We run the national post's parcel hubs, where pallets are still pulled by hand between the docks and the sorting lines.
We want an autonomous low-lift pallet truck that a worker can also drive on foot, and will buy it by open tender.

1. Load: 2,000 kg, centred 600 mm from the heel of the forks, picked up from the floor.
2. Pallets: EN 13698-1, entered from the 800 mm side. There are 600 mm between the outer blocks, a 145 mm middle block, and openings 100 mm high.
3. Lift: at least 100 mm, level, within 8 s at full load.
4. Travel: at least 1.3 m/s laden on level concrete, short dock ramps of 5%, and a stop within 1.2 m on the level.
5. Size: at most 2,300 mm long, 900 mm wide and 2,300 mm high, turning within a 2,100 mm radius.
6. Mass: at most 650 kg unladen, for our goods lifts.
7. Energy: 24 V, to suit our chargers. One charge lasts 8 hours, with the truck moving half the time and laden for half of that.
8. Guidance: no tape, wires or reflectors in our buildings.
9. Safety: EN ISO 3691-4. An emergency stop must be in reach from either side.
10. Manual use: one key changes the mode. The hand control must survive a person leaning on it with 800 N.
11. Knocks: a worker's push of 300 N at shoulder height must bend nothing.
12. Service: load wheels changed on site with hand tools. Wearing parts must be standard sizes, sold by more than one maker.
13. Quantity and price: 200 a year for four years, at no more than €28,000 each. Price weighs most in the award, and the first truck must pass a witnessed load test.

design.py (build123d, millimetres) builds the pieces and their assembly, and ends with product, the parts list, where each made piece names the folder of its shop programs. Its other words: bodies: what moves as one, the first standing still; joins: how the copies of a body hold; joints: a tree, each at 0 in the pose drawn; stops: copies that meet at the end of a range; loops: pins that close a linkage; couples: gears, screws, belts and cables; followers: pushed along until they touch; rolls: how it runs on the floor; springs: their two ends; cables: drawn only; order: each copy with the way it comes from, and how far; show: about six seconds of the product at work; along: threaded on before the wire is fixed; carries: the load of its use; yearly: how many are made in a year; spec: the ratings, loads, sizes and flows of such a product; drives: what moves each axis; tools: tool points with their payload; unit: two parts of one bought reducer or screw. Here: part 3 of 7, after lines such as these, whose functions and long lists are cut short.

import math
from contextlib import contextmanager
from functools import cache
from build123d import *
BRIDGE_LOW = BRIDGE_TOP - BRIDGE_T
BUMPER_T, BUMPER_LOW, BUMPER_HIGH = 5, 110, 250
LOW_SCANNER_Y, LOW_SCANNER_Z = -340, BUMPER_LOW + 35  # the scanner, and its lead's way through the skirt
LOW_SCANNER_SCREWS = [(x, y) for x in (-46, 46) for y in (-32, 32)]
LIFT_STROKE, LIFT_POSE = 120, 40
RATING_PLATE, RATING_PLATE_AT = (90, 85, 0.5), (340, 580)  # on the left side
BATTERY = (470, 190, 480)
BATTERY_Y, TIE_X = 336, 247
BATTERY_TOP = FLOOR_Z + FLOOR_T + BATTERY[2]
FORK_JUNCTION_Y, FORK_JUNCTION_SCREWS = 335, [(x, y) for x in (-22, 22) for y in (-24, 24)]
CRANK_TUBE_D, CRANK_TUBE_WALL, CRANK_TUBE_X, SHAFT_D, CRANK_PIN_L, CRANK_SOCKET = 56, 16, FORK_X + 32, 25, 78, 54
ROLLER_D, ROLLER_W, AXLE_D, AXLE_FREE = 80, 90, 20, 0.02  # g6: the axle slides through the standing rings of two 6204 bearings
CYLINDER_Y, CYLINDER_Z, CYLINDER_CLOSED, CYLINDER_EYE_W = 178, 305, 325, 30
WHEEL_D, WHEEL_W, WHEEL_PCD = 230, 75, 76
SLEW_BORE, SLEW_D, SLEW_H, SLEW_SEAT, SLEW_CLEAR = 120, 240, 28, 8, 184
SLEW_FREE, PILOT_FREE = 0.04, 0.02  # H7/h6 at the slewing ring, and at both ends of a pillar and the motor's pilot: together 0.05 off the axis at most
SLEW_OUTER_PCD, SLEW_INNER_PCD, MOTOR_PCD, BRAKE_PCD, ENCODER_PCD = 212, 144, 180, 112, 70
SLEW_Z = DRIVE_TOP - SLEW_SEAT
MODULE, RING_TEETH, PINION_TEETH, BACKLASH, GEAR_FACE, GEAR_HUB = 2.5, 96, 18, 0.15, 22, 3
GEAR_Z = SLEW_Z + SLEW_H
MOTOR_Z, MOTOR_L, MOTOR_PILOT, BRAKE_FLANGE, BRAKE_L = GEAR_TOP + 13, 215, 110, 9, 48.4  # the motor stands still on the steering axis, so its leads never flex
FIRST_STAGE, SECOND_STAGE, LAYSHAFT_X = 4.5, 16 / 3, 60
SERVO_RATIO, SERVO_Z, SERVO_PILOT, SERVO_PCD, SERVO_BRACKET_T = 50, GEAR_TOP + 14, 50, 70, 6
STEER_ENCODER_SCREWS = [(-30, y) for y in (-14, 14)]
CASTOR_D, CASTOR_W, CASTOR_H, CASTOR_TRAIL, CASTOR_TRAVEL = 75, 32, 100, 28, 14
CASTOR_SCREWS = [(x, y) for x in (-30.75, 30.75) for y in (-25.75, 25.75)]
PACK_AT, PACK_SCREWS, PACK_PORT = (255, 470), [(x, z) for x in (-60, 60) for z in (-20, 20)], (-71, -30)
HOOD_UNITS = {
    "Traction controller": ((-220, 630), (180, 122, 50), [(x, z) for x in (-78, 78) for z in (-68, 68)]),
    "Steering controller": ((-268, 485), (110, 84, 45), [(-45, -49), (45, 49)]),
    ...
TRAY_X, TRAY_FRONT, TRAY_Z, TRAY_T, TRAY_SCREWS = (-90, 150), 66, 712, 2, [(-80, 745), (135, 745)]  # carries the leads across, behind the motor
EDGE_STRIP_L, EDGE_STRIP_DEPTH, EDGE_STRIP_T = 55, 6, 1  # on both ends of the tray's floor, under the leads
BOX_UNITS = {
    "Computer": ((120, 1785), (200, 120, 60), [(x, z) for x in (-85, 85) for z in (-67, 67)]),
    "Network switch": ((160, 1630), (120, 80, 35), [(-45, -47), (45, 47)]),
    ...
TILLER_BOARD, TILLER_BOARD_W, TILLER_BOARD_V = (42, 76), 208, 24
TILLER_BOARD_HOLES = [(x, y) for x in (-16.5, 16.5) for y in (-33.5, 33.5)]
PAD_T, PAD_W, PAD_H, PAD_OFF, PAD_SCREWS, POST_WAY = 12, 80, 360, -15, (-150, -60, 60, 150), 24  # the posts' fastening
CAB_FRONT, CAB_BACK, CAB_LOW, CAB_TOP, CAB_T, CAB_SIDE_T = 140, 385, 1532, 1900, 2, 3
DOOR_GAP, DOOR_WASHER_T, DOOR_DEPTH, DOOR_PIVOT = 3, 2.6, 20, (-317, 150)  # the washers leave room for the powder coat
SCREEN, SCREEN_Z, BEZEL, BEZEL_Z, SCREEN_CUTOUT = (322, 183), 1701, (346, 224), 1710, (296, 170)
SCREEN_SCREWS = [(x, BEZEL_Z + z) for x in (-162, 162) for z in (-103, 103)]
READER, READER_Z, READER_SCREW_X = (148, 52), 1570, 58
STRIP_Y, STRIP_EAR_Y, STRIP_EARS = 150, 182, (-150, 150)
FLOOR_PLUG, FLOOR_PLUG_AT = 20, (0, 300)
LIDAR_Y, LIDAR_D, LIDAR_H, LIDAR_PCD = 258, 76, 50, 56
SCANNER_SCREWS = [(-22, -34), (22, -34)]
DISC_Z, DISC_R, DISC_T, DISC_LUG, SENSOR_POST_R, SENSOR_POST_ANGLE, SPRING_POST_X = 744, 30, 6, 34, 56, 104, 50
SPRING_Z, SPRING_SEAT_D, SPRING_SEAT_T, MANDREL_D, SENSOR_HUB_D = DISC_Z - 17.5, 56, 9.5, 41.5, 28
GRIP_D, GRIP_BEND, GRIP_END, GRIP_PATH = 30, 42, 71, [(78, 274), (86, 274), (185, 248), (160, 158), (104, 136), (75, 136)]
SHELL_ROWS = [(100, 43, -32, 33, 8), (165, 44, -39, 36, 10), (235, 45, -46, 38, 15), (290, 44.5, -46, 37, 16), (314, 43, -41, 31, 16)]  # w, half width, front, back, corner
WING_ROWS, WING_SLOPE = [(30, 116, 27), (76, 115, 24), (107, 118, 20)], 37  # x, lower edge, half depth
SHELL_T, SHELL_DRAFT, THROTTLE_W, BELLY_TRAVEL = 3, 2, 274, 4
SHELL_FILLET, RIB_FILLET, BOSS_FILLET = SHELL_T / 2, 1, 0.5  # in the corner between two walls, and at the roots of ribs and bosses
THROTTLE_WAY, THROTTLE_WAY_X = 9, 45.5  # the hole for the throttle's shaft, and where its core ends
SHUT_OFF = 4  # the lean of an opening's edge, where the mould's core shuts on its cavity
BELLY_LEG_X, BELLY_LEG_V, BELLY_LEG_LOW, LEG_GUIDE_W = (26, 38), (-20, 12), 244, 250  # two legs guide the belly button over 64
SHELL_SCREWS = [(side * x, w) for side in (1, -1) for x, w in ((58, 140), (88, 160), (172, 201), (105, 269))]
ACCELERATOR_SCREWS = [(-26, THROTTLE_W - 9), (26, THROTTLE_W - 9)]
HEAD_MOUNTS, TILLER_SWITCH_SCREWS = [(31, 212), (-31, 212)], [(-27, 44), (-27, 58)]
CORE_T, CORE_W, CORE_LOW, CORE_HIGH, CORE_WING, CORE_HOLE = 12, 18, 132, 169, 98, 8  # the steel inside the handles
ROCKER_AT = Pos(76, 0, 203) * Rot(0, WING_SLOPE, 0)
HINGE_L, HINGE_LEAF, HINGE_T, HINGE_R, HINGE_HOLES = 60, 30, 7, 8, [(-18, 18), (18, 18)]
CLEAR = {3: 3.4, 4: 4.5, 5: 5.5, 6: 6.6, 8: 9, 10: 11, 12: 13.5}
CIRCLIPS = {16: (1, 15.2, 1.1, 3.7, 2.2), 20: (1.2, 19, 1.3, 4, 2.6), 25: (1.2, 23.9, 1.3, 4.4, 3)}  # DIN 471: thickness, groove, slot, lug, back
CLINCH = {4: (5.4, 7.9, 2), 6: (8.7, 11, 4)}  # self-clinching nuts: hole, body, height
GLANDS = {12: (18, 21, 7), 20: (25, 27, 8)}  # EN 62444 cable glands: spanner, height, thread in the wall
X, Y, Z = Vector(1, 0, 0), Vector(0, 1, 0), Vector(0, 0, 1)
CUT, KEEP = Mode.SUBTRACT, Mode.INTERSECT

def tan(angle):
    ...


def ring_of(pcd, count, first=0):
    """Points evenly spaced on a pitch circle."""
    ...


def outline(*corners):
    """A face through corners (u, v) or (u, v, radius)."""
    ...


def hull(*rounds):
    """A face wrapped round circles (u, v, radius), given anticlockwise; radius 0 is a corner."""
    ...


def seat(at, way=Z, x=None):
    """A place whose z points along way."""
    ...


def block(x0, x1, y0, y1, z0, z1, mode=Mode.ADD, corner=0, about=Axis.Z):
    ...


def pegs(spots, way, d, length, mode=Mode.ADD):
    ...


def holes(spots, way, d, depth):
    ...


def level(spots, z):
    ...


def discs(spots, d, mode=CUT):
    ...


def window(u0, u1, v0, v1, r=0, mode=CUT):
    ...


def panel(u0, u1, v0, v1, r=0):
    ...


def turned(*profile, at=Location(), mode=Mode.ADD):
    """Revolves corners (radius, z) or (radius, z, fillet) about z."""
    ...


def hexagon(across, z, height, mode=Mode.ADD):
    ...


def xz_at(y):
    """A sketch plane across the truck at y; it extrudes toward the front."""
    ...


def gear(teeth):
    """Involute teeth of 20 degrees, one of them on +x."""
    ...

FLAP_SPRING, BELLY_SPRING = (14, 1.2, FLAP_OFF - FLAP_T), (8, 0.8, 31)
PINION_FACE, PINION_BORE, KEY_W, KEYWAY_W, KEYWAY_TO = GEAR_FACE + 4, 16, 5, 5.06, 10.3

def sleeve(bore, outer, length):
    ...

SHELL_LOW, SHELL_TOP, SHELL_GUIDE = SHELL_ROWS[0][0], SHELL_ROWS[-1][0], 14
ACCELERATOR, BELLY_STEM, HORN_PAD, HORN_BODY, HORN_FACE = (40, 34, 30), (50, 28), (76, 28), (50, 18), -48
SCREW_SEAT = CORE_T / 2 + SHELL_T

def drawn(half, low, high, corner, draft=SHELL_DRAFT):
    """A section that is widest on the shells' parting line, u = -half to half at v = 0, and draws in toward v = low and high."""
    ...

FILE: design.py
def cones(spots, v0, v1, d):
    """Bosses or pins along v, of diameter d at v0, that swell by one degree a side toward v1."""
    with Locations(*[seat((x, v0, w), Y * (v1 - v0)) for x, w in spots]):
        Cone(d / 2, d / 2 + abs(v1 - v0) * tan(1), abs(v1 - v0), align=(Align.CENTER, Align.CENTER, Align.MIN))


def rim(faces):
    """The edges round these faces, but for those on the parting line."""
    return [edge for face in faces for edge in face.edges() if abs(edge.center().Y) > 0.01]


@cache
def head_body(wall=0):
    """The head's outer shape, or with a wall the room inside it: body, wings and closed handles."""
    inside = SHELL_FILLET if wall else 0
    with BuildPart() as wing:
        for x, low, half in WING_ROWS:
            high = ROCKER_AT.position.Z + (ROCKER_AT.position.X - x) * tan(WING_SLOPE) - wall / math.cos(math.radians(WING_SLOPE))
            with BuildSketch(Plane((x, 0, (low + wall + high) / 2), Z, X)):
                add(drawn((high - low - wall) / 2, wall - half, half - wall, 10 - wall))
        loft()
        with BuildSketch():
            add(drawn(WING_ROWS[-1][0] - 0.5 - wall, -40, 40, 0))
        extrude(amount=SHELL_TOP, mode=KEEP)
        if inside:
            fillet(rim(wing.faces().sort_by(Axis.X)[-2:]), inside)
        with BuildLine(Plane.XZ):
            FilletPolyline(*GRIP_PATH, radius=GRIP_BEND)
        with BuildSketch(Plane.YZ.offset(GRIP_PATH[0][0])):
            discs([(0, THROTTLE_W)], GRIP_D - 2 * wall, Mode.ADD)
        sweep()
        if not wall:
            fillet(wing.edges(Select.NEW), SHELL_FILLET)  # the handle's root
        turned((0, GRIP_END + wall), (2.5, GRIP_END + wall), (GRIP_D / 2 - wall, GRIP_END + wall + 1, inside), (GRIP_D / 2 - wall, GRIP_PATH[0][0]), (0, GRIP_PATH[0][0]), at=seat((0, 0, THROTTLE_W), X))
    with BuildPart() as body:
        for w, half, front, back, corner in SHELL_ROWS:
            with BuildSketch(Plane.XY.offset(w)):
                add(drawn(half - wall, front + wall, back - wall, corner - wall))
        loft()
        low, high = SHELL_LOW + 0.2, SHELL_TOP - 0.2 - wall  # it is open below, round the arm
        mouth, top = low + 60 * tan(SHUT_OFF), high - 60 * tan(SHELL_DRAFT)
        with BuildSketch(Plane.YZ):
            add(outline((0, low), (60, mouth), (60, top), (0, high), (-60, top), (-60, mouth)))
        extrude(amount=60, both=True, mode=KEEP)
        add([wing.part, wing.part.mirror(Plane.YZ)])
        if not wall:
            fillet(body.edges(Select.NEW), SHELL_FILLET)  # the wings' roots
    return body.part


@cache
def screw_wells():
    """The pockets in the rear shell's back where screws' heads lie."""
    with BuildPart() as wells:
        cones(SHELL_SCREWS, SCREW_SEAT, 45, 7.4)
        cones(HEAD_MOUNTS, SCREW_SEAT, 45, 10.4)
    return wells.part


def notch(at, half, deep, inward):
    """An opening across the parting line, in the wall whose outside lies at this place. Its sides lean, and so does its end, which stands just outside the wall."""
    with BuildPart() as opening:
        with BuildSketch(Plane.YZ):
            add(outline((-deep, -inward), (deep, -inward), (deep, 0), (0, deep * tan(SHUT_OFF)), (-deep, 0)))
        extrude(amount=2 * half, both=True)
        with BuildSketch():
            add(drawn(half + deep * tan(SHUT_OFF), -deep, deep, 0, SHUT_OFF))
        extrude(amount=inward, both=True, mode=KEEP)
    return at * opening.part


@cache
def shell_room(side):
    """All that is open toward the parting line in the front (-1) or rear (1) shell."""
    posts = (([(x, TILLER_BOARD_W + w) for x, w in TILLER_BOARD_HOLES], TILLER_BOARD_V), (ACCELERATOR_SCREWS, ACCELERATOR[1] / 2))
    ribs = ((LEG_GUIDE_W, BELLY_LEG_X[0], 50), (LEG_GUIDE_W, -50, -BELLY_LEG_X[0]), (SHELL_TOP - SHELL_GUIDE, -50, 50))
    notches = [notch(Pos(0, 0, SHELL_TOP - 0.5), BELLY_STEM[0] / 2 + 0.2, BELLY_STEM[1] / 2 + 0.3, SHELL_GUIDE + 1), *[notch(Rot(0, 0, turn) * ROCKER_AT, 15.1, 8.1, 5) for turn in (0, 180)]]
    with BuildPart() as bosses:
        cones(SHELL_SCREWS, side * CORE_T / 2, side * 30, 12 if side > 0 else 10)  # the screws clamp the core between these shoulders
        cones(SHELL_SCREWS, 1 if side > 0 else 0, side * CORE_T / 2, CORE_HOLE - 1)  # their noses stand in its holes, and don't meet
        if side > 0:
            cones(HEAD_MOUNTS, CORE_T / 2, 45, 15)
            for spots, v in posts:
                cones(spots, v, 45, 6)
    with BuildPart() as pilots:  # the tapping screws' holes, cored down to the wall
        if side > 0:
            pegs([(x, v, w) for spots, v in posts for x, w in spots], Y, 2.3, 30)
        else:
            pegs([(x, 0, w) for x, w in SHELL_SCREWS], -Y, 2.8, 30)
        add(head_body(SHELL_T), mode=KEEP)
    with BuildPart() as room:
        add(head_body(SHELL_T))
        block(-250, 250, 0, -side * 60, 0, 400, CUT)
        fillet(rim(room.faces().sort_by(Axis.Z)[-1:]), SHELL_FILLET)
        for w, x0, x1 in ribs:
            with BuildSketch(Plane.YZ.offset(x0)):  # the ribs that guide the belly button's legs and stem
                add(outline((0, w + 0.2), (side * 50, w - 0.3), (side * 50, w + 2.3), (0, w + 1.8)))
            extrude(amount=x1 - x0, mode=CUT)
        root = lambda edge: edge.geom_type != GeomType.LINE and any(all(w - 1 < end.Z < w + 3 for end in edge.vertices()) for w, _, _ in ribs)
        add([space.fillet(RIB_FILLET, space.edges().filter_by(root)) for space in room.solids()], mode=Mode.REPLACE)
        r, tip = THROTTLE_WAY / 2, THROTTLE_WAY_X + THROTTLE_WAY / 2 * tan(SHUT_OFF)
        turned((0, -tip), (r, -THROTTLE_WAY_X), (r, THROTTLE_WAY_X), (0, tip), at=seat((0, 0, THROTTLE_W), X))  # the throttle's shaft passes free; it runs in the accelerator alone
        add(notches)  # for the belly button's stem and the rockers
        with BuildSketch(Plane.XY.offset(LEG_GUIDE_W - 1)):
            add(drawn(BELLY_LEG_X[1] + 0.9, BELLY_LEG_V[0] - 0.3, BELLY_LEG_V[1] + 0.3, 0))
        extrude(amount=4)
        add(bosses.part, mode=CUT)
        fillet(room.edges(Select.NEW).filter_by(GeomType.BSPLINE), BOSS_FILLET)
        add(pilots.part)
        if side > 0:
            for spots, d in ((SHELL_SCREWS, 4), (HEAD_MOUNTS, CLEAR[5])):
                pegs([(x, 0, w) for x, w in spots], Y, d, SCREW_SEAT)
        else:
            block(-HORN_BODY[0] / 2, HORN_BODY[0] / 2, HORN_FACE, -30, THROTTLE_W - HORN_BODY[1] / 2, THROTTLE_W + HORN_BODY[1] / 2)
    return room.part


def head_shell(side):
    """One half of the head, parted at v = 0."""
    with BuildPart() as shell:
        add(head_body())
        add(shell_room(side), mode=CUT)
        block(-250, 250, 0, -side * 60, 0, 400, CUT)
        if side > 0:
            add(screw_wells(), mode=CUT)
    return shell.part


@cache
def make_front_shell():
    return head_shell(-1)


@cache
def make_rear_shell():
    return head_shell(1)


THROTTLE_FLAT, THROTTLE_SCREW_X, INSERT_DEEP = 3, 58, 12.5


def throttle(side):
    """A thumb butterfly on the accelerator's shaft, about its own axis."""
    with BuildPart() as piece:
        turned((0, 46), (22, 46, 2), (20, 70, 4), (0, 70), at=seat((0, 0, 0), X * side))
        with BuildSketch(Plane.YZ.offset(side * 46)):
            add(hull((8, 14, 6), (38, 26, 4)))
            add(hull((-8, 14, 6), (-24, 22, 3.5)))
        extrude(amount=side * 24)
        with BuildSketch(Plane.YZ.offset(side * 70)):
            add(hull((23, 20.3, 4.8), (38, 26, 4)))
        extrude(amount=side * 14)
        with BuildSketch(Plane.YZ):
            Circle(4.15)
            window(-5, 5, -5, -THROTTLE_FLAT - 0.15)
        extrude(amount=side * 70, mode=CUT)
        holes([(side * THROTTLE_SCREW_X, 0, 0)], -Z, 5, INSERT_DEEP)  # a brass insert for the set screw, from below
        holes([(side * THROTTLE_SCREW_X, 0, -INSERT_DEEP)], -Z, 6.5, 12)
    return piece.part


@cache
def make_right_throttle():
    return throttle(1)


@cache
def make_left_throttle():
    return throttle(-1)


def belly_body(wall):
    low, half_x, half_v = SHELL_TOP + BELLY_TRAVEL, BELLY_STEM[0] / 2 - wall, BELLY_STEM[1] / 2 - wall
    with BuildPart() as body:
        for w, half, front, back, corner in ((low + wall, 42, -41, 30, 16), (low + 11, 41, -37, 25, 16), (low + 23 - wall, 35, -24, 10, 14)):
            with BuildSketch(Plane.XY.offset(w)):
                panel(wall - half, half - wall, front + wall, back - wall, corner - wall)
        loft()
        fillet(body.faces().sort_by(Axis.Z)[-1].edges(), 8 - wall)
        block(-half_x, half_x, -half_v, half_v, SHELL_TOP - SHELL_GUIDE - 3, low + wall)
    return body.part


@cache
def make_belly_button():
    guide, spring_top = SHELL_TOP - SHELL_GUIDE, THROTTLE_W + ACCELERATOR[2] / 2 + BELLY_SPRING[2]
    with BuildPart() as button:
        add(belly_body(0))
        (inner, outer), (front, back) = BELLY_LEG_X, BELLY_LEG_V
        block(-outer, outer, front, BELLY_STEM[1] / 2 + 2, guide - 3, guide)
        for x in (inner, -outer):  # each leg passes in front of the throttle's shaft; its foot runs in both shells
            with BuildSketch(Plane.YZ.offset(x)):
                add(outline((front, BELLY_LEG_LOW, 2), (back, BELLY_LEG_LOW, 2), (back, THROTTLE_W - 12, 2), (-6, THROTTLE_W - 12, 3), (-6, guide - 3), (front, guide - 3)))
            extrude(amount=outer - inner)
        add(belly_body(2), mode=CUT)
        pegs([(0, 0, guide - 3)], Z, BELLY_SPRING[0] + 5, SHELL_GUIDE + BELLY_TRAVEL + 25)
        holes([(0, 0, spring_top)], -Z, BELLY_SPRING[0] + 1, BELLY_SPRING[2])
    return button.part


# ================================================================ bought: fasteners and bearings
@cache
def make_cap_screw(d, length):
    head, key = {3: (5.5, 2.5), 4: (7, 3), 5: (8.5, 4), 6: (10, 5), 8: (13, 6), 10: (16, 8), 12: (18, 10)}[d]
    with BuildPart() as screw:
        turned((0, -length), (d / 2 - 0.5, -length), (d / 2, 0.5 - length), (d / 2, 0), (head / 2, 0), (head / 2, 0.9 * d), (head / 2 - 0.1 * d, d), (0, d))
        hexagon(key, 0.45 * d, d, CUT)
    return screw.part


@cache
def make_button_screw(d, length):
    head, high, key = {4: (7.6, 2.2, 2.5), 5: (9.5, 2.75, 3), 6: (10.5, 3.3, 4), 8: (14, 4.4, 5)}[d]
    with BuildPart() as screw:
        turned((0, -length), (d / 2 - 0.5, -length), (d / 2, 0.5 - length), (d / 2, 0), (head / 2, 0), (head / 2, 0.15 * high), (0.43 * head, 0.48 * high), (0.66 * key, high), (0, high))
        hexagon(key, 0.4 * high, high, CUT)
    return screw.part


@cache
def make_sunk_screw(d, length):
    with BuildPart() as screw:
        turned((0, -length), (d / 2 - 0.6, -length), (d / 2, 0.6 - length), (d / 2, -0.62 * d), (1.12 * d, 0), (0, 0))
        hexagon(2 * d / 3, -0.4 * d, 0.4 * d, CUT)
    return screw.part

@cache
def make_tapping_screw(d, length):
    head, high = {2.9: (5.5, 2.4), 3.5: (6.6, 2.9)}[d]
    with BuildPart() as screw:
        turned((0, -length), (0.1 * d, -length), (d / 2, 0.8 * d - length), (d / 2, 0), (head / 2, 0), (head / 2, 0.55 * high), (0.33 * head, high), (0, high))
        for a, b in ((0.3 * head, 0.4), (0.4, 0.3 * head)):
            block(-a, a, -b, b, high / 2, high, CUT)
    return screw.part


@cache
def make_guide_bolt():
    with BuildPart() as bolt:
        turned((0, -200), (5.4, -200), (6, -199.4), (6, 0), (0, 0))
        hexagon(18, 0, 7.5)
    return bolt.part


@cache
def make_nut(d, across, high, collar=0):
    with BuildPart() as nut:
        hexagon(across, 0, high)
        if collar:
            turned((0, high), (0.47 * across, high), (0.4 * across, high + collar), (0, high + collar))
        holes([(0, 0, 0)], Z, d, high + collar)
    return nut.part


@cache
def make_shoulder_screw(shoulder, thread):
    """8 mm shoulder, M6; the shoulder's end is z = 0."""
    with BuildPart() as screw:
        turned((0, -thread), (2.5, -thread), (3, 0.5 - thread), (3, 0), (3.99, 0), (3.99, shoulder), (6.5, shoulder), (6.5, shoulder + 5.5), (0, shoulder + 5.5))
        hexagon(4, shoulder + 2.5, 3, CUT)
    return screw.part


@cache
def make_ring(bore, outer, length):
    return sleeve(bore, outer, length)


@cache
def make_dowel(d, length):
    with BuildPart() as dowel:
        turned((0, 0), (0.4 * d, 0), (d / 2, 0.1 * d), (d / 2, length - 0.1 * d), (0.4 * d, length), (0, length))
    return dowel.part


TIE_ROD_L = 510


@cache
def make_tie_rod():
    with BuildPart() as rod:
        pegs([(0, 0, 0)], -Z, 10, TIE_ROD_L)
    return rod.part


@cache
def make_set_screw(d, length):
    with BuildPart() as screw:
        turned((0, -length), (d / 2 - 0.6, -length), (d / 2, 0.6 - length), (d / 2, 0), (0, 0))
        hexagon(d / 2, -d / 2, d / 2, CUT)
    return screw.part


@cache
def make_clinch_nut(d):
    hole, body, high = CLINCH[d]
    with BuildPart() as nut:
        turned((d / 2, -0.9), (hole / 2, -0.9), (hole / 2, 0), (body / 2, 0), (body / 2, high), (d / 2, high))
    return nut.part


@cache
def make_insert():
    with BuildPart() as insert:
        turned((2, -8), (2.5, -8), (2.5, 0), (2, 0))
    return insert.part


@cache
def make_standoff(d, length):
    """A pillar, hexagonal for M6 and otherwise round, with a stud below z = 0 and a tapped hole in its top."""
    with BuildPart() as pillar:
        if d == 6:
            hexagon(10, 0, length)
        else:
            pegs([(0, 0, 0)], Z, 10, length)
        pegs([(0, 0, 0)], -Z, d, 6)
        holes([(0, 0, length)], -Z, d, 14)
    return pillar.part


@cache
def make_key(size, length):
    with BuildPart() as key:
        with BuildSketch():
            SlotOverall(length, size)
        extrude(amount=size)
    return key.part


@cache
def make_circlip(size):
    t, groove, _, ear, back = CIRCLIPS[size]
    inner, gap = groove / 2, 3.3
    with BuildPart() as clip:
        with BuildSketch():
            discs([(0, 0.2 * back)], 2 * (inner + 0.8 * back), Mode.ADD)
            panel(-gap / 2 - 3.4, gap / 2 + 3.4, -2 * inner - ear, -0.6 * inner)
            Circle(inner + ear, mode=KEEP)
            Circle(inner, mode=CUT)
            window(-gap / 2, gap / 2, -3 * inner, 0)
            discs([(side * (gap / 2 + 1.7), 0.4 - inner - ear / 2) for side in (1, -1)], 1.7)
        extrude(amount=t)
    return clip.part


@cache
def make_bore_circlip():
    with BuildPart() as clip:
        with BuildSketch():
            Circle(24.75)
            discs([(0, -0.9)], 42.5)
            panel(-9, 9, -23, -18.4)
            window(-3.5, 3.5, -30, 0)
            discs([(6.2, -20.8), (-6.2, -20.8)], 2.5)
        extrude(amount=1.75)
    return clip.part


@cache
def make_plain_bush(bore, outer, length):
    with BuildPart() as bush:
        turned((bore / 2 + 0.03, 0), (outer / 2 - 0.2, 0), (outer / 2, 0.6), (outer / 2, length - 0.6), (outer / 2 - 0.2, length), (bore / 2 + 0.03, length))
    return bush.part


@cache
def make_bush(bore, outer, length, flange):
    """The flange's underside is z = 0; the body goes down."""
    wall = (outer - bore) / 2
    with BuildPart() as bush:
        turned((bore / 2 + 0.03, wall - length), (outer / 2 - 0.2, wall - length), (outer / 2, wall - length + 0.6), (outer / 2, 0), (flange / 2, 0), (flange / 2, wall), (bore / 2 + 0.03, wall))
    return bush.part


def bored(face_at, way, d, depth):
    holes([face_at], way, d, depth)


def hinge_half(side, knuckles):
    """A leaf toward +y or -y with its knuckles (from, to) on the x axis."""
    r, half, face = HINGE_R, HINGE_L / 2, HINGE_T - HINGE_R
    with BuildPart() as leaf:
        block(-half, half, side * (r + 0.3), side * HINGE_LEAF, -r, face)
        for start, end in knuckles:
            pegs([(start, 0, 0)], X, 2 * r, end - start)
            block(start, end, side, side * (r + 1), -r, face)
        for x, y in HINGE_HOLES:
            turned((0, -HINGE_T), (3.2, -HINGE_T), (3.2, -3.52), (6.72, 0), (0, 0), at=Pos(x, side * y, face), mode=CUT)
    return leaf.part


@cache
def make_hinge_leaf():
    with BuildPart() as leaf:
        add(hinge_half(-1, [(-HINGE_L / 2, -HINGE_L / 4), (HINGE_L / 4, HINGE_L / 2)]))
        pegs([(-HINGE_L / 2, 0, 0)], X, 8, HINGE_L)
    return leaf.part


@cache
def make_hinge_wing():
    with BuildPart() as wing:
        add(hinge_half(1, [(0.2 - HINGE_L / 4, HINGE_L / 4 - 0.2)]))
        bored((-HINGE_L / 2, 0, 0), X, 8.04, HINGE_L)
    return wing.part


# ================================================================ bought: drive unit
AXLE = seat((0, 0, WHEEL_D / 2), X)
GEARBOX_BEARINGS, GEARBOX_BEARING, HUB_FACE, STAGE_Z = (10, 80), (35.04, 62, 18), -12, 242  # two 32007 taper roller bearings
SPUR_PINION_R = LAYSHAFT_X / (1 + FIRST_STAGE)
MOTOR_STUB, MOTOR_STUB_L, MOTOR_STUB_TIGHT = 19, 30, 0.03  # H7/s6 in the pinion: some 150 N m of grip, for the brake's 16
PINION_BEARING, PINION_BEARING_Z = (30.04, 37, 20), STAGE_Z + 18  # HK 3020 2RS needle bearing in an N6 seat: it carries the pinion beside its teeth, and its lips close the oil bath
PINION_FLOAT = 1.5  # under the pinion's end and under its shoulder: the motor's height over the case sets where it stands


@cache
def make_gearcase():
    pilot = SLEW_BORE / 2  # j6: the six screws draw it home
    cup, mouth = PINION_BEARING[1] / 2, PINION_BEARING_Z + PINION_BEARING[2]
    with BuildPart() as case:
        turned((0, 236), (118, 236), (122, 240), (122, 258), (86, 258), (86, SLEW_Z), (pilot, SLEW_Z), (pilot, SLEW_Z + 5), (pilot - 1, SLEW_Z + 6), (0, SLEW_Z + 6))
        turned((0, 0), (40, 0), (45, 42), (75, 42, 4), (75, 105, 10), (0, 105), at=AXLE)
        block(42, 94, -46, 46, WHEEL_D / 2, 237, corner=14)
        block(-5.7, 5.7, -141, -118, 240, 258)  # meets the stop dowels
        turned((0, 0), (31, 0), (31, 28), (28, 28), (28, 48), (68, 48), (68, 80), (31, 80), (31, 98), (0, 98), at=AXLE, mode=CUT)
        bored((LAYSHAFT_X, 0, STAGE_Z - 2), Z, 102, 15)
        bored((LAYSHAFT_X, 0, 160), Z, 24.1, 84)
        turned((0, STAGE_Z - 2), (16, STAGE_Z - 2), (16, PINION_BEARING_Z), (cup, PINION_BEARING_Z), (cup, mouth), (cup + 1, mouth + 3), (cup + 1, GEAR_Z), (0, GEAR_Z), mode=CUT)
        holes(level(ring_of(SLEW_INNER_PCD, 6), SLEW_Z), -Z, 8, 18)
        hexagon_at = Location((94, 0, 210), (0, 90, 0))
        add(hexagon_at * Solid.extrude(outline(*ring_of(19, 6)), Z * 6))  # oil plug
    return case.part


@cache
def make_gearbox_pinion():
    """The gearbox comes with it unfitted. It is pressed onto the motor's shaft, to the floor of its bore, and goes into the case with the motor. Its shank, hardened and ground to h6, is the needle bearing's race."""
    bore, floor = MOTOR_STUB / 2, GEAR_Z - MOTOR_STUB_L
    end, shoulder = STAGE_Z - 2 + PINION_FLOAT, STAGE_Z + 13 + PINION_FLOAT
    with BuildPart() as pinion:
        turned((0, end), (SPUR_PINION_R - 0.2, end), (SPUR_PINION_R - 0.2, shoulder), (14, shoulder), (15, shoulder + 2), (15, GEAR_Z), (bore + 0.5, GEAR_Z), (bore, GEAR_Z - 0.5), (bore, floor), (0, floor))
    return pinion.part


@cache
def make_layshaft():
    """The first stage's wheel and the bevel pinion."""
    wheel = LAYSHAFT_X - SPUR_PINION_R - 0.2
    with BuildPart() as shaft:
        turned((0, 165), (9.5, 165), (12, 179), (12, STAGE_Z - 1.9), (wheel, STAGE_Z - 1.9), (wheel, STAGE_Z + 12.9), (0, STAGE_Z + 12.9))
    return shaft.part


@cache
def make_wheel_shaft():
    """Hub, shaft and crown wheel, along z."""
    with BuildPart() as shaft:
        turned((0, HUB_FACE - 8), (20, HUB_FACE - 8), (20, HUB_FACE), (50, HUB_FACE), (50, -1), (17.5, -1), (17.5, 28), (20, 28), (20, 73), (50, 73), (50, 70.2), (64, 72.7), (64, 79.5), (20, 79.5), (20, 80), (17.5, 80), (17.5, 97), (0, 97))
        holes(level(ring_of(WHEEL_PCD, 5), HUB_FACE), Z, 10, 11)
    return shaft.part


@cache
def make_gearbox_seal():
    with BuildPart() as seal:
        turned((31.1, 0), (31.1, 7), (29.3, 7), (29.3, 1.6), (20.2, 1.6), (19.6, 6.4), (18.2, 6.4), (17.2, 5.2), (18.6, 2.6), (18.6, 0))
    return seal.part


@cache
def make_wheel_rim():
    w = WHEEL_W / 2
    with BuildPart() as rim:
        turned((20.05, HUB_FACE - 10), (82, HUB_FACE - 10, 4), (84, -w), (90, -w), (90, w), (84, w), (82, HUB_FACE, 4), (20.05, HUB_FACE))
        holes(level(ring_of(WHEEL_PCD, 5), HUB_FACE), -Z, CLEAR[10], 10)
    return rim.part


@cache
def make_tyre(d, width, core):
    with BuildPart() as tyre:
        turned((core / 2, -width / 2), (d / 2, -width / 2, 4), (d / 2, width / 2, 4), (core / 2, width / 2))
    return tyre.part


SLEW_RACE = 91


@cache
def make_slew_outer():
    with BuildPart() as ring:
        turned((SLEW_RACE + 0.05, 0), (SLEW_D / 2, 0), (SLEW_D / 2, SLEW_H), (SLEW_RACE + 0.05, SLEW_H), (SLEW_RACE + 0.05, 19), (SLEW_RACE + 5.05, 14), (SLEW_RACE + 0.05, 9))
        holes(level(ring_of(SLEW_OUTER_PCD, 8, 22.5), SLEW_H), -Z, CLEAR[8], SLEW_H)
        holes(level(ring_of(SLEW_OUTER_PCD, 8, 22.5), SLEW_H), -Z, 14, 9)
    return ring.part


@cache
def make_slew_inner():
    with BuildPart() as ring:
        turned((SLEW_BORE / 2, 0), (SLEW_RACE, 0), (SLEW_RACE, 9), (SLEW_RACE + 5, 14), (SLEW_RACE, 19), (SLEW_RACE, SLEW_H), (SLEW_BORE / 2, SLEW_H))
        holes(level(ring_of(SLEW_INNER_PCD, 6), 0), Z, CLEAR[8], SLEW_H)
    return ring.part


MOTOR_TERMINALS = [(-88, y, 190) for y in (22, 0, -22)]


@cache
def make_motor_housing():
    pilot = (MOTOR_PILOT - PILOT_FREE) / 2
    with BuildPart() as motor:
        turned((0, -4), (pilot - 0.6, -4), (pilot, -3.4), (pilot, 0), (100, 0), (100, 12), (72, 12), (72, MOTOR_L - 20), (77, MOTOR_L - 20), (77, MOTOR_L, 4), (0, MOTOR_L))
        with PolarLocations(74, 24, 7.5):
            with Locations((0, 0, 108)):
                Box(8, 4, 150)
        block(-100, -66, -36, 36, 130, 182, corner=5)
        pegs([(x, y, z - 8) for x, y, z in MOTOR_TERMINALS], Z, 14, 8)
        turned((0, -4), (11, -4), (11, 2), (23.5, 2), (23.5, 16), (66, 16), (66, MOTOR_L - 22), (23.5, MOTOR_L - 22), (23.5, MOTOR_L - 8), (11, MOTOR_L - 8), (11, MOTOR_L), (0, MOTOR_L), mode=CUT)
        holes(level(ring_of(MOTOR_PCD, 4, 45), 0), Z, CLEAR[8], 12)
        holes(level(ring_of(BRAKE_PCD, 3, -90), MOTOR_L), -Z, 6, 16)
    return motor.part


@cache
def make_motor_winding():
    with BuildPart() as winding:
        turned((44, 22, 6), (62, 22, 6), (62, 45), (66, 45), (66, 165), (62, 165), (62, 188, 6), (44, 188, 6), (44, 165), (40.4, 165), (40.4, 45), (44, 45))
    return winding.part


BRAKE_Z = MOTOR_L + BRAKE_FLANGE  # the steel face that the disc rubs on
BRAKE_KEY_Z, ENCODER_Z, BRAKE_PLUG, BRAKE_RELEASE = BRAKE_Z + 10, MOTOR_Z + BRAKE_Z + BRAKE_L, (-25, -40), ring_of(BRAKE_PCD, 2, 120)
ENCODER_PLUGS = [(side * 36, -16, 20) for side in (-1, 1)]  # to the traction controller, and to the safety controller


@cache
def make_motor_rotor():
    low, tail, stub = GEAR_Z - MOTOR_Z - MOTOR_STUB_L, BRAKE_Z + BRAKE_L, (MOTOR_STUB + MOTOR_STUB_TIGHT) / 2
    with BuildPart() as rotor:
        turned((0, low), (stub - 1, low), (stub, low + 1), (stub, -4), (9.98, -4), (9.98, 16), (14, 16), (14, 45), (40, 45), (40, 165), (14, 165), (14, MOTOR_L - 22), (9.98, MOTOR_L - 22), (9.98, BRAKE_Z + 24), (6, BRAKE_Z + 24), (6, tail + 24), (0, tail + 24))
        add(seat((0, 6.5, BRAKE_KEY_Z), Y, Z) * make_key(5.98, 14), mode=CUT)
        block(-7, -5, -6, 6, tail, tail + 40, CUT)  # drives the encoder
    return rotor.part


@cache
def make_brake_flange():
    with BuildPart() as flange:
        turned((20, -BRAKE_FLANGE), (63.5, -BRAKE_FLANGE), (63.5, 0), (20, 0))
        holes(level(ring_of(BRAKE_PCD, 3, -90), 0), -Z, 6.4, BRAKE_FLANGE)
    return flange.part


@cache
def make_brake_body():
    """To free a truck that has no power, two M5 screws through the release holes draw the armature off the disc."""
    with BuildPart() as body:
        turned((17.5, 16.2), (64, 16.2), (64, BRAKE_L, 1.5), (17.5, BRAKE_L))
        pegs(level(ring_of(BRAKE_PCD, 3, -90), 0), Z, 10, 17)
        holes(level(ring_of(BRAKE_PCD, 3, -90), 0), Z, 6.4, BRAKE_L)
        holes(level(BRAKE_RELEASE, 0), Z, CLEAR[5], BRAKE_L)
        holes(level(ring_of(ENCODER_PCD, 2), BRAKE_L), -Z, 4, 10)
        pegs([(*BRAKE_PLUG, BRAKE_L)], Z, 12, 10)
    return body.part


@cache
def make_brake_plate():
    with BuildPart() as plate:
        turned((17.5, 9.1), (63.5, 9.1), (63.5, 16.2), (17.5, 16.2))
        holes(level(ring_of(BRAKE_PCD, 3, -90), 0), Z, 10.4, 20)
        holes(level(BRAKE_RELEASE, 0), Z, 5, 20)
    return plate.part


@cache
def make_brake_disc():
    with BuildPart() as disc:
        turned((10, 0.05), (50, 0.05), (50, 9.05), (17, 9.05), (17, 20), (10, 20))
        block(-3, 3, 0, 12.8, 0, 20, CUT)
    return disc.part


def hollow_encoder(height, bore, ears, ear_z, hole):
    with BuildPart() as case:
        pegs([(0, 0, 0)], Z, 56, height)
        for x, y in ears:
            with BuildSketch(Plane.XY.offset(ear_z)):
                add(hull((0, 0, 10), (x, y, 7)))
            extrude(amount=4)
        holes(level(ears, ear_z), Z, hole, 4)
        bored((0, 0, 0), Z, bore, height)
    return case.part


@cache
def make_motor_encoder():
    with BuildPart() as case:
        add(hollow_encoder(30, 20.1, ring_of(ENCODER_PCD, 2), 0, CLEAR[4]))
        turned((0, 26), (28, 26), (28, 34, 3), (0, 34))
        for plug in ENCODER_PLUGS:
            pegs([plug], X * -plug[0], 12, 22)
    return case.part


SERVO_FLANGE, SERVO_H, SERVO_KEY_Z, SERVO_KEY_L, PINION_Z = 10, 196, -24.5, 22, GEAR_Z + 1


@cache
def make_servo():
    with BuildPart() as servo:
        block(-32, 32, -32, 32, 0, SERVO_FLANGE, corner=6)
        turned((0, -4), (SERVO_PILOT / 2 - 0.03, -4), (SERVO_PILOT / 2 - 0.03, 5), (26, 5), (26, 72), (0, 72))
        with BuildSketch(Plane.XY.offset(72)):
            add(outline(*[Vector(28, side * 10).rotate(Axis.Z, a).to_tuple()[:2] for a in (0, 90, 180, 270) for side in (-1, 1)]))
        extrude(amount=100)
        turned((0, 172), (27, 172), (27, SERVO_H, 5), (0, SERVO_H))
        pegs([(28, 0, 150), (26, 0, 184)], X, 15, 12)
        holes(level(ring_of(SERVO_PCD, 4, 45), 0), Z, CLEAR[5], SERVO_FLANGE)
        bored((0, 0, -4), Z, 20.1, 30)
    return servo.part


@cache
def make_servo_shaft():
    top, low = PINION_Z + PINION_FACE - SERVO_Z, PINION_Z - SERVO_Z + 0.5
    with BuildPart() as shaft:
        turned((0, low), (PINION_BORE / 2 - 0.01, low), (PINION_BORE / 2 - 0.01, top), (10, top), (10, 25.9), (0, 25.9))
        bored((0, 0, low), Z, 5, 14)
        add(Rot(0, 0, 180 / PINION_TEETH) * seat((5, 0, SERVO_KEY_Z), X, Z) * make_key(KEY_W - 0.02, SERVO_KEY_L), mode=CUT)
    return shaft.part


STEER_ENCODER_H, STEER_ENCODER_PLUG = 27, (0, -26, 17)


@cache
def make_steering_encoder():
    """Stands on the drive plate, across the ring gear from the servo."""
    with BuildPart() as case:
        pegs([(0, 0, 0)], Z, 36, STEER_ENCODER_H)
        with BuildSketch():
            add(hull((0, 0, 18), *[(x, y, 7) for x, y in STEER_ENCODER_SCREWS[::-1]]))
            discs(STEER_ENCODER_SCREWS, CLEAR[5])
        extrude(amount=4)
        pegs([STEER_ENCODER_PLUG], Y, 12, 12)
        bored((0, 0, STEER_ENCODER_H), -Z, 10.1, 16)
    return case.part


@cache
def make_encoder_pinion():
    with BuildPart() as pinion:
        with BuildSketch(Plane.XY.offset(STEER_ENCODER_H + 4)):
            add(gear(PINION_TEETH))
        extrude(amount=12)
        pegs([(0, 0, STEER_ENCODER_H + 4)], -Z, 10, 19.9)
    return pinion.part


@cache
def make_castor_plate():
    with BuildPart() as plate:
        block(-38.5, 38.5, -33.5, 33.5, -3, 0, corner=6)
        turned((0, -3), (24, -3), (24, -8), (7, -8), (7, -16), (11, -16), (11, -19), (0, -19))
        holes(level(CASTOR_SCREWS, 0), -Z, 8.4, 3)
    return plate.part


CASTOR_AXLE = (CASTOR_TRAIL, CASTOR_D / 2 - CASTOR_H)


@cache
def make_castor_fork():
    gap = CASTOR_W / 2 + 1
    with BuildPart() as fork:
        turned((7.05, -15.9), (26, -15.9), (26, -8.1, 2), (7.05, -8.1))
        for x in (gap, -gap - 4):
            with BuildSketch(Plane.YZ.offset(x)):
                add(hull((*CASTOR_AXLE, 12), (15, -14, 0), (-15, -14, 0)))
            extrude(amount=4)
        pegs([(-gap - 8, *CASTOR_AXLE)], X, 12, 2 * gap + 16)
        for side in (1, -1):
            pegs([(side * gap, *CASTOR_AXLE)], X * -side, 18, 0.9)
    return fork.part


@cache
def make_castor_wheel():
    return make_tyre(CASTOR_D, CASTOR_W, 12.1)


ROLLER_CORE = 58


@cache
def make_roller_core():
    w, bore = ROLLER_W / 2, 46.985 / 2  # K7 for two 6204 bearings
    with BuildPart() as core:
        turned((bore, -w), (ROLLER_CORE / 2, -w), (ROLLER_CORE / 2, w), (bore, w), (bore, w - 14), (20.5, w - 14), (20.5, 14 - w), (bore, 14 - w))
    return core.part


# ================================================================ bought: hydraulics
CYLINDER_PORTS, CYLINDER_FRONT = (58, CYLINDER_CLOSED - 116), CYLINDER_CLOSED - 41


def cylinder_eye(z, way):
    pegs([(-CYLINDER_EYE_W / 2, 0, z)], X, 50, CYLINDER_EYE_W)
    block(-CYLINDER_EYE_W / 2, CYLINDER_EYE_W / 2, -20, 20, z, z + way * 30)
    bored((-CYLINDER_EYE_W / 2, 0, z), X, SHAFT_D + 0.1, CYLINDER_EYE_W)


@cache
def make_cylinder_barrel():
    with BuildPart() as barrel:
        turned((0, 30), (30, 30, 2), (30, CYLINDER_FRONT, 2), (0, CYLINDER_FRONT))
        cylinder_eye(0, 1)
        pegs([(0, 0, z) for z in CYLINDER_PORTS], -Y, 25, 42)
        holes([(0, -42, z) for z in CYLINDER_PORTS], Y, 16.7, 12)
        holes([(0, -42, z) for z in CYLINDER_PORTS], Y, 7, 42)
        bored((0, 0, 54), Z, 50, 40 + LIFT_STROKE)
        bored((0, 0, 54), Z, 30.1, CYLINDER_FRONT)
    return barrel.part


@cache
def make_cylinder_rod():
    with BuildPart() as rod:
        turned((0, 54), (20, 54), (20, 63), (24.95, 63), (24.95, 94), (15, 94), (15, CYLINDER_CLOSED - 29), (0, CYLINDER_CLOSED - 29))
        cylinder_eye(CYLINDER_CLOSED, -1)
    return rod.part


@cache
def make_oil_elbow():
    """G 3/8 into the port, a hose's swivel nut toward +x."""
    with BuildPart() as elbow:
        pegs([(0, 0, -10)], Z, 16.7, 10)
        hexagon(22, 0, 6)
        block(-9, 9, -9, 9, 6, 27, corner=3)
        pegs([(0, 0, 18)], X, 17, 30)
        bored((0, 0, -10), Z, 7, 31)
        bored((0, 0, 18), X, 7, 30)
    return elbow.part


@cache
def make_breather():
    with BuildPart() as breather:
        pegs([(0, 0, -10)], Z, 16.7, 10)
        hexagon(22, 0, 6)
        turned((0, 6), (9, 6), (8, 14, 2), (0, 14))
    return breather.part


PACK_OFF = 56  # from the wall to the pump's axis
PACK_BOLTS = [(x, y - PACK_OFF) for x in (-38.5, 38.5) for y in (-38.5, 38.5)]


def pack_flange(side):
    block(-45, 45, -PACK_OFF - 45, -PACK_OFF + 45, side * 25, side * 31, corner=3)
    holes(level(PACK_BOLTS, side * 25), Z * side, CLEAR[5], 6)


@cache
def make_valve_block():
    """Stands off a wall at y = 0, toward -y."""
    with BuildPart() as pack:
        block(-45, 45, -PACK_OFF - 45, 0, -25, 25, corner=3)
        block(-70, 70, -10, 0, -30, 30)
        holes([(x, 0, z) for x, z in PACK_SCREWS], -Y, CLEAR[8], 10)
        for side in (1, -1):
            holes(level(PACK_BOLTS, side * 25), Z * -side, 5, 13)
        pegs([(-20, -PACK_OFF - 45, 0)], -Y, 34, 44)  # lowering valve and its coil
        pegs([(25, -PACK_OFF - 45, 0)], -Y, 20, 26)  # relief valve
        pegs([(*PACK_PORT, 0)], X, 21, 26)  # pressure port with its swivel nut
        turned((0, -25), (28, -25), (28, -70), (6, -70), (6, -112), (20, -112), (20, -128), (0, -128), at=Pos(0, -PACK_OFF, 0))  # gear pump and strainer
    return pack.part


@cache
def make_oil_tank():
    with BuildPart() as tank:
        pack_flange(-1)
        turned((0, -165), (45, -165, 12), (45, -25), (0, -25), at=Pos(0, -PACK_OFF, 0))
        turned((0, -162), (42, -162, 9), (42, -25), (0, -25), at=Pos(0, -PACK_OFF, 0), mode=CUT)
        pegs([(0, -PACK_OFF - 43, -48)], -Y, 22, 20)  # filler and breather
    return tank.part


PUMP_TERMINALS = [(-18, -PACK_OFF, 205), (18, -PACK_OFF, 205)]


@cache
def make_pump_motor():
    with BuildPart() as motor:
        pack_flange(1)
        turned((0, 25), (44, 25), (44, 38), (41, 38), (41, 165), (43, 165), (43, 193, 8), (0, 193), at=Pos(0, -PACK_OFF, 0))
        pegs(PUMP_TERMINALS, -Z, 13, 13)
    return motor.part


# ================================================================ bought: electrics
TERMINAL_H = 10
TERMINALS = {  # studs and sockets on each unit's face: (x, y, diameter)
    "Traction controller": {"B+": (-70, -40, 16), "B-": (-35, -40, 16), "pump B-": (0, -25, 16), "U": (14, 40, 16), "V": (40, 40, 16), "W": (66, 40, 16), "signal": (66, -40, 18),
                            "encoder": (-60, 20, 12), "brake": (-30, 29, 12)},
    "Steering controller": {"B+": (-40, -26, 12), "B-": (13, 26, 12), "motor": (-38, 26, 14), "encoder": (-12, 26, 12), "signal": (40, 0, 12)},
    "Junction module": {f"{row}{k + 1}": (-30 + 20 * k, y, 12) for row, y in zip("ABCDE", range(32, -33, -16)) for k in range(4)},
    "Fuse holder": {"in": (0, -20, 16), "out": (0, 18, 16), "controls": (-11, -1, 8)},
    "Branch fuses": {"in": (-12, 18, 16), "pump": (12, 18, 16), "steering": (0, -18, 12)},
    "Main contactor": {"in": (-13, 18, 16), "out": (13, 18, 16), "coil": (0, -18, 10)},
    "Pump contactor": {"in": (-13, 18, 16), "out": (13, 18, 16), "coil": (0, -18, 10)},
    "Computer": {"supply": (-85, -45, 12), "network": (60, -45, 12), "screen": (-40, 45, 12), "lamps": (-85, 45, 12), "inertial": (-85, 0, 12), "reader": (0, 45, 12), "CAN": (85, -10, 12)},
    "Network switch": {"computer": (20, 25, 12), "lidar": (-45, 25, 12), "aerial 1": (45, 25, 8), "aerial 2": (-20, 25, 8), "safety": (-45, -20, 12), "supply": (0, -25, 12)},
    "Safety controller": {"network": (42, -20, 12), "high scanner": (0, 25, 12), "low scanner": (-22, 25, 12), "stop channels": (35, 20, 14), "right stop": (20, -28, 10), "left stop": (-20, -28, 10), "supply": (-42, 0, 12),
                          "mode": (-14, 0, 12), "speed": (12, 0, 12)},
    "Converter": {"in": (-50, 0, 14), "computer": (50, 25, 12), "safety": (50, 0, 12), "network": (50, -25, 12), "lamps": (0, 25, 12), "lidar": (25, 25, 12)},
    "Inertial sensor": {"lead": (0, 0, 10)},
}


@cache
def make_unit(name):
    """A cased unit that stands on z = 0, with a mounting flange and its studs and sockets."""
    _, (width, height, depth), screws = (HOOD_UNITS | BOX_UNITS)[name]
    with BuildPart() as unit:
        block(-width / 2, width / 2, -height / 2, height / 2, 0, depth, corner=4)
        chamfer(unit.faces().sort_by(Axis.Z)[-1].edges(), 2)
        block(-width / 2, width / 2, -height / 2 - 14, height / 2 + 14, 0, 4, corner=4)
        for x, y, d in TERMINALS[name].values():
            pegs([(x, y, depth)], Z, d, TERMINAL_H)
        holes(level(screws, 0), Z, CLEAR[5 if name in HOOD_UNITS else 4], 4)
    return unit.part


@cache
def make_fork_junction():
    with BuildPart() as box:
        block(-30, 30, -17, 17, 0, 36, corner=4)
        block(-29, 29, -31, 31, 0, 4, corner=4)
        holes(level(FORK_JUNCTION_SCREWS, 0), Z, CLEAR[5], 4)
        pegs([(-38, 0, 26)], X, 12, 76)
        pegs([(0, 25, 26)], -Y, 12, 10)
        pegs([(x, -25, 26) for x in (-9, 9)], Y, 12, 10)
    return box.part


PLUG_AT, PLUG_L = (-120, BATTERY_Y + 62, BATTERY_TOP), 58


@cache
def make_battery():
    w, d, h = BATTERY
    with BuildPart() as pack:
        block(-w / 2, w / 2, -d / 2, d / 2, 0, h - 30, corner=6)
        block(-w / 2 + 2, w / 2 - 2, -d / 2 + 2, d / 2 - 2, h - 30, h - 28, corner=5)
        block(-w / 2, w / 2, -d / 2, d / 2, h - 28, h, corner=6)
        x, y = PLUG_AT[0], PLUG_AT[1] - BATTERY_Y
        block(x - 32, x + 32, y - 16, y + 16, h, h + 14, corner=3)
        block(x - 26, x + 26, y - 11, y + 11, h - 6, h + 14, CUT)
        pegs([(170, -55, h)], Z, 40, 12)  # charging socket
        for y in (-65, 59):  # lifting eyes
            with BuildSketch(xz_at(y + 6)):
                add(hull((0, h + 20, 18), (-25, h, 0), (25, h, 0)))
                discs([(0, h + 20)], 20)
            extrude(amount=6)
    return pack.part


@cache
def make_battery_plug():
    with BuildPart() as plug:
        block(-26, 26, -11.02, 11.02, -6, 14)
        block(-PLUG_L / 2, PLUG_L / 2, -16, 16, 14, 50, corner=4)
    return plug.part


@cache
def make_grommet(hole, bore):
    """For 2 mm sheet, whose outer face is z = 0."""
    r = hole / 2
    with BuildPart() as grommet:
        turned((bore / 2, -4), (r, -4), (r + 1, -2), (r, -2), (r, 0), (r + 2.5, 0), (r + 2.5, 2, 1), (bore / 2, 2))
    return grommet.part


@cache
def make_hole_plug():
    """Snaps into 2 mm sheet, whose outer face is z = 0."""
    r = FLOOR_PLUG / 2
    with BuildPart() as plug:
        turned((0, 0), (r - 1.2, 0), (r - 1.2, -8.7), (r - 0.5, -8.7), (r + 0.4, -3.8), (r - 0.05, -2), (r - 0.05, 0), (r + 2, 0), (r + 2, 1.5, 1), (0, 1.5))
        with PolarLocations(r, 6):
            with Locations((0, 0, -5)):
                Box(r, 2, 8.4, mode=CUT)
    return plug.part


@cache
def make_rating_plate():
    with BuildPart() as plate:
        with BuildSketch():
            RectangleRounded(*RATING_PLATE[:2], 6)
        extrude(amount=RATING_PLATE[2])
    return plate.part


@cache
def make_gland(d, bore):
    """Tightened on its cable; the wall's face is z = 0."""
    across, high, deep = GLANDS[d]
    with BuildPart() as gland:
        turned((0, -deep), (d / 2, -deep), (d / 2, 0), (0.48 * across, 0), (0.48 * across, high, 0.2 * across), (0, high))
        hexagon(across, 1, 0.2 * high)
        hexagon(across, 0.28 * high, 0.36 * high)
        bored((0, 0, -deep), Z, bore, deep + high)
    return gland.part


@cache
def make_cable_sleeve():
    """Lines a cable's way through a plate; its flange bears at z = 0."""
    r = POST_WAY / 2 + 0.15
    with BuildPart() as liner:
        turned((9, -23), (r - 1, -23), (r, -20), (r, 0), (r + 3, 0), (r + 3, 2, 1), (9, 2, 1))
    return liner.part


@cache
def make_edge_strip():
    """Its lips grip a sheet whose edge is at x = 0, and which runs on toward +x."""
    half, t = EDGE_STRIP_L / 2, EDGE_STRIP_T
    with BuildPart() as trim:
        block(-t, EDGE_STRIP_DEPTH, -half, half, -t, TRAY_T + t, corner=0.8, about=Axis.Y)
        block(0, EDGE_STRIP_DEPTH, -half, half, 0.1, TRAY_T - 0.1, CUT)
    return trim.part


@cache
def make_horn():
    with BuildPart() as horn:
        block(-12, 12, -12, 50, 0, 4, corner=4)
        turned((0, 4), (22, 4), (24, 22), (38, 24), (38, 32), (12, 38), (0, 38), at=Pos(0, 56, 0))
        bored((0, 0, 0), Z, CLEAR[8], 4)
    return horn.part


@cache
def make_barrel_sensor(d, length):
    """Its sensing face is z = 0; the lead leaves at the top."""
    with BuildPart() as sensor:
        turned((0, 0), (d / 2 - 0.5, 0), (d / 2, 0.5), (d / 2, length - 8), (4.5, length - 8), (4.5, length), (0, length))
    return sensor.part


@cache
def make_low_scanner():
    """Hangs head down through the bumper's floor; z = 0 is the floor's top."""
    with BuildPart() as scanner:
        block(-38, 38, -38, 38, 0, 52, corner=10)
        block(-53, 53, -40, 40, 0, 4, corner=6)
        turned((0, -36), (26, -36, 3), (31, -8), (31, 0), (0, 0))
        holes(level(LOW_SCANNER_SCREWS, 0), Z, CLEAR[5], 4)
        pegs([(0, 38, LOW_SCANNER_Z - BUMPER_LOW - BUMPER_T)], Y, 13, 10)
    return scanner.part


@cache
def make_high_scanner():
    """Its back is y = 0; the head hangs down."""
    with BuildPart() as scanner:
        block(-30, 30, -60, 0, -60, -10, corner=6)
        turned((0, -96), (22, -96, 3), (27, -60), (0, -60), at=Pos(0, -30, 0))
        holes([(x, 0, z) for x, z in SCANNER_SCREWS], -Y, 4, 9)
        pegs([(30, -20, -35)], X, 12, 8)
    return scanner.part


@cache
def make_lidar():
    r = LIDAR_D / 2
    with BuildPart() as lidar:
        turned((0, 0), (r, 0), (r, 10), (r - 8, 10), (r - 8, LIDAR_H - 4), (r, LIDAR_H - 4), (r, LIDAR_H, 2), (0, LIDAR_H))
        holes(level(ring_of(LIDAR_PCD, 3, 90), 0), Z, 4, 9)
    return lidar.part


@cache
def make_lamp_base():
    with BuildPart() as base:
        turned((0, -12), (6, -12), (6, 0), (20, 0), (20, 8), (0, 8))
    return base.part


@cache
def make_lamp_lens():
    with BuildPart() as lens:
        turned((18, 8), (20, 8), (20, 72, 6), (0, 72), (0, 70), (18, 70, 4))
    return lens.part


@cache
def make_aerial():
    with BuildPart() as aerial:
        turned((0, -12), (6, -12), (6, 0), (9, 0), (9, 8), (5.5, 14), (4.5, 120, 3), (0, 120))
    return aerial.part


@cache
def make_laser():
    with BuildPart() as laser:
        turned((0, -40), (6, -40), (6, 0), (9, 0), (9, 3), (5, 6), (0, 6))
    return laser.part


@cache
def make_light_strip():
    """Stands on z = 0 and runs along x; its ears point to +y."""
    ear = STRIP_EAR_Y - STRIP_Y
    with BuildPart() as light:
        with BuildSketch(Plane.YZ):
            add(outline((-9, 0), (9, 0), (9, 14, 6), (-9, 14, 6)))
        extrude(amount=(CAB_TOP - CAB_LOW) / 2 - 3, both=True)
        for x in (*STRIP_EARS, 0):
            block(x - 8, x + 8, 0, ear + 8, 0, 3, corner=3)
        holes([(x, ear, 0) for x in STRIP_EARS], Z, CLEAR[4], 3)
    return light.part


@cache
def make_screen():
    """The door's face is z = 0."""
    drop = SCREEN_Z - BEZEL_Z
    with BuildPart() as screen:
        block(-BEZEL[0] / 2, BEZEL[0] / 2, -BEZEL[1] / 2, BEZEL[1] / 2, 0, 9, corner=6)
        block(1 - SCREEN_CUTOUT[0] / 2, SCREEN_CUTOUT[0] / 2 - 1, 1 - SCREEN_CUTOUT[1] / 2, SCREEN_CUTOUT[1] / 2 - 1, -34, 0, corner=4)
        block(-SCREEN[0] / 2 - 1.2, SCREEN[0] / 2 + 1.2, drop - SCREEN[1] / 2 - 1.2, drop + SCREEN[1] / 2 + 1.2, 7, 9, CUT)
        holes([(x, z - BEZEL_Z, 0) for x, z in SCREEN_SCREWS], Z, 4, 7)
    return screen.part


@cache
def make_screen_glass():
    with BuildPart() as glass:
        block(-SCREEN[0] / 2, SCREEN[0] / 2, -SCREEN[1] / 2, SCREEN[1] / 2, 7, 8.5)
    return glass.part


@cache
def make_card_reader():
    with BuildPart() as reader:
        block(-READER[0] / 2, READER[0] / 2, -READER[1] / 2, READER[1] / 2, 0, 8.5, corner=3)
        holes([(READER_SCREW_X, 0, 0), (-READER_SCREW_X, 0, 0)], Z, 4, 7)
        pegs([(0, 0, 0)], -Z, 12, 10)
    return reader.part


LOCK_L = DOOR_DEPTH + CAB_T


@cache
def make_lock_barrel():
    with BuildPart() as barrel:
        pegs([(0, 0, 0)], -Z, 19, LOCK_L)
        block(-10, 10, -8, 8, -LOCK_L, 0, KEEP)
        turned((0, 0), (13, 0), (13, 2), (11, 4), (0, 4))
        bored((0, 0, 4), -Z, 13.1, LOCK_L + 4)
        bored((0, 0, 4), -Z, 16.1, 2)
    return barrel.part


@cache
def make_lock_plug():
    with BuildPart() as plug:
        turned((0, -LOCK_L), (6.5, -LOCK_L), (6.5, 2), (8, 2), (8, 4), (0, 4))
        block(-3.5, 3.5, -3.5, 3.5, -LOCK_L - 4, -LOCK_L)
        block(-1.1, 1.1, -3.9, 3.9, -12, 4, CUT)
    return plug.part


@cache
def make_lock_cam():
    with BuildPart() as cam:
        with BuildSketch(Plane.XY.offset(-LOCK_L - 2.1)):
            add(outline((-8, -8, 7), (45, -8, 3), (45, 8, 3), (-8, 8, 7)))
            Rectangle(7, 7, mode=CUT)
        extrude(amount=2)
    return cam.part

@cache
def make_stop_body():
    with BuildPart() as body:
        turned((0, -13), (11, -13), (11, 0), (14.75, 0), (14.75, 11, 1.2), (9.17, 11), (9.17, 5), (0, 5))
    return body.part


@cache
def make_stop_head():
    with BuildPart() as head:
        turned((0, 10), (9.02, 10), (9.02, 20), (20, 20, 1.5), (20, 39, 9.5), (0, 39))
    return head.part


@cache
def make_stop_contacts():
    with BuildPart() as contacts:
        block(-14.75, 14.75, -14.75, 14.75, -19, -13, corner=2)
        for x in (-9.85, 0.15):
            block(x, x + 9.7, -19, 19, -47, -19)
    return contacts.part


@cache
def make_panel_part(d, bezel, high, deep):
    """A lamp, key switch or gauge in a round hole; the panel's face is z = 0."""
    with BuildPart() as part:
        turned((0, -deep), (d / 2 - 1, -deep), (d / 2 - 1, -16), (d / 2, -16), (d / 2, 0), (bezel / 2, 0), (bezel / 2 - 0.5, high, 2), (0, high))
    return part.part


# ================================================================ bought: tiller
SENSOR_POST_L, ANCHOR_D, ANCHOR_LOW = 40, 8, DISC_Z - 24
TILLER_SENSOR_Z = BRIDGE_LOW - SENSOR_POST_L - 13
HUB_SCREW_Z = SPRING_Z - SPRING_SEAT_T / 2 - TILLER_SENSOR_Z
CENTRING_COIL, CENTRING_LEG = (51.5, 2.6, 16.5), 55  # outer diameter as fitted, wire, height
LEG_TIPS = [(CENTRING_LEG, side * ((ANCHOR_D + CENTRING_COIL[1]) / 2 - 0.2), z) for side, z in ((1, CENTRING_COIL[1] / 2 + 0.1), (-1, CENTRING_COIL[2] - CENTRING_COIL[1] / 2 - 0.1))]
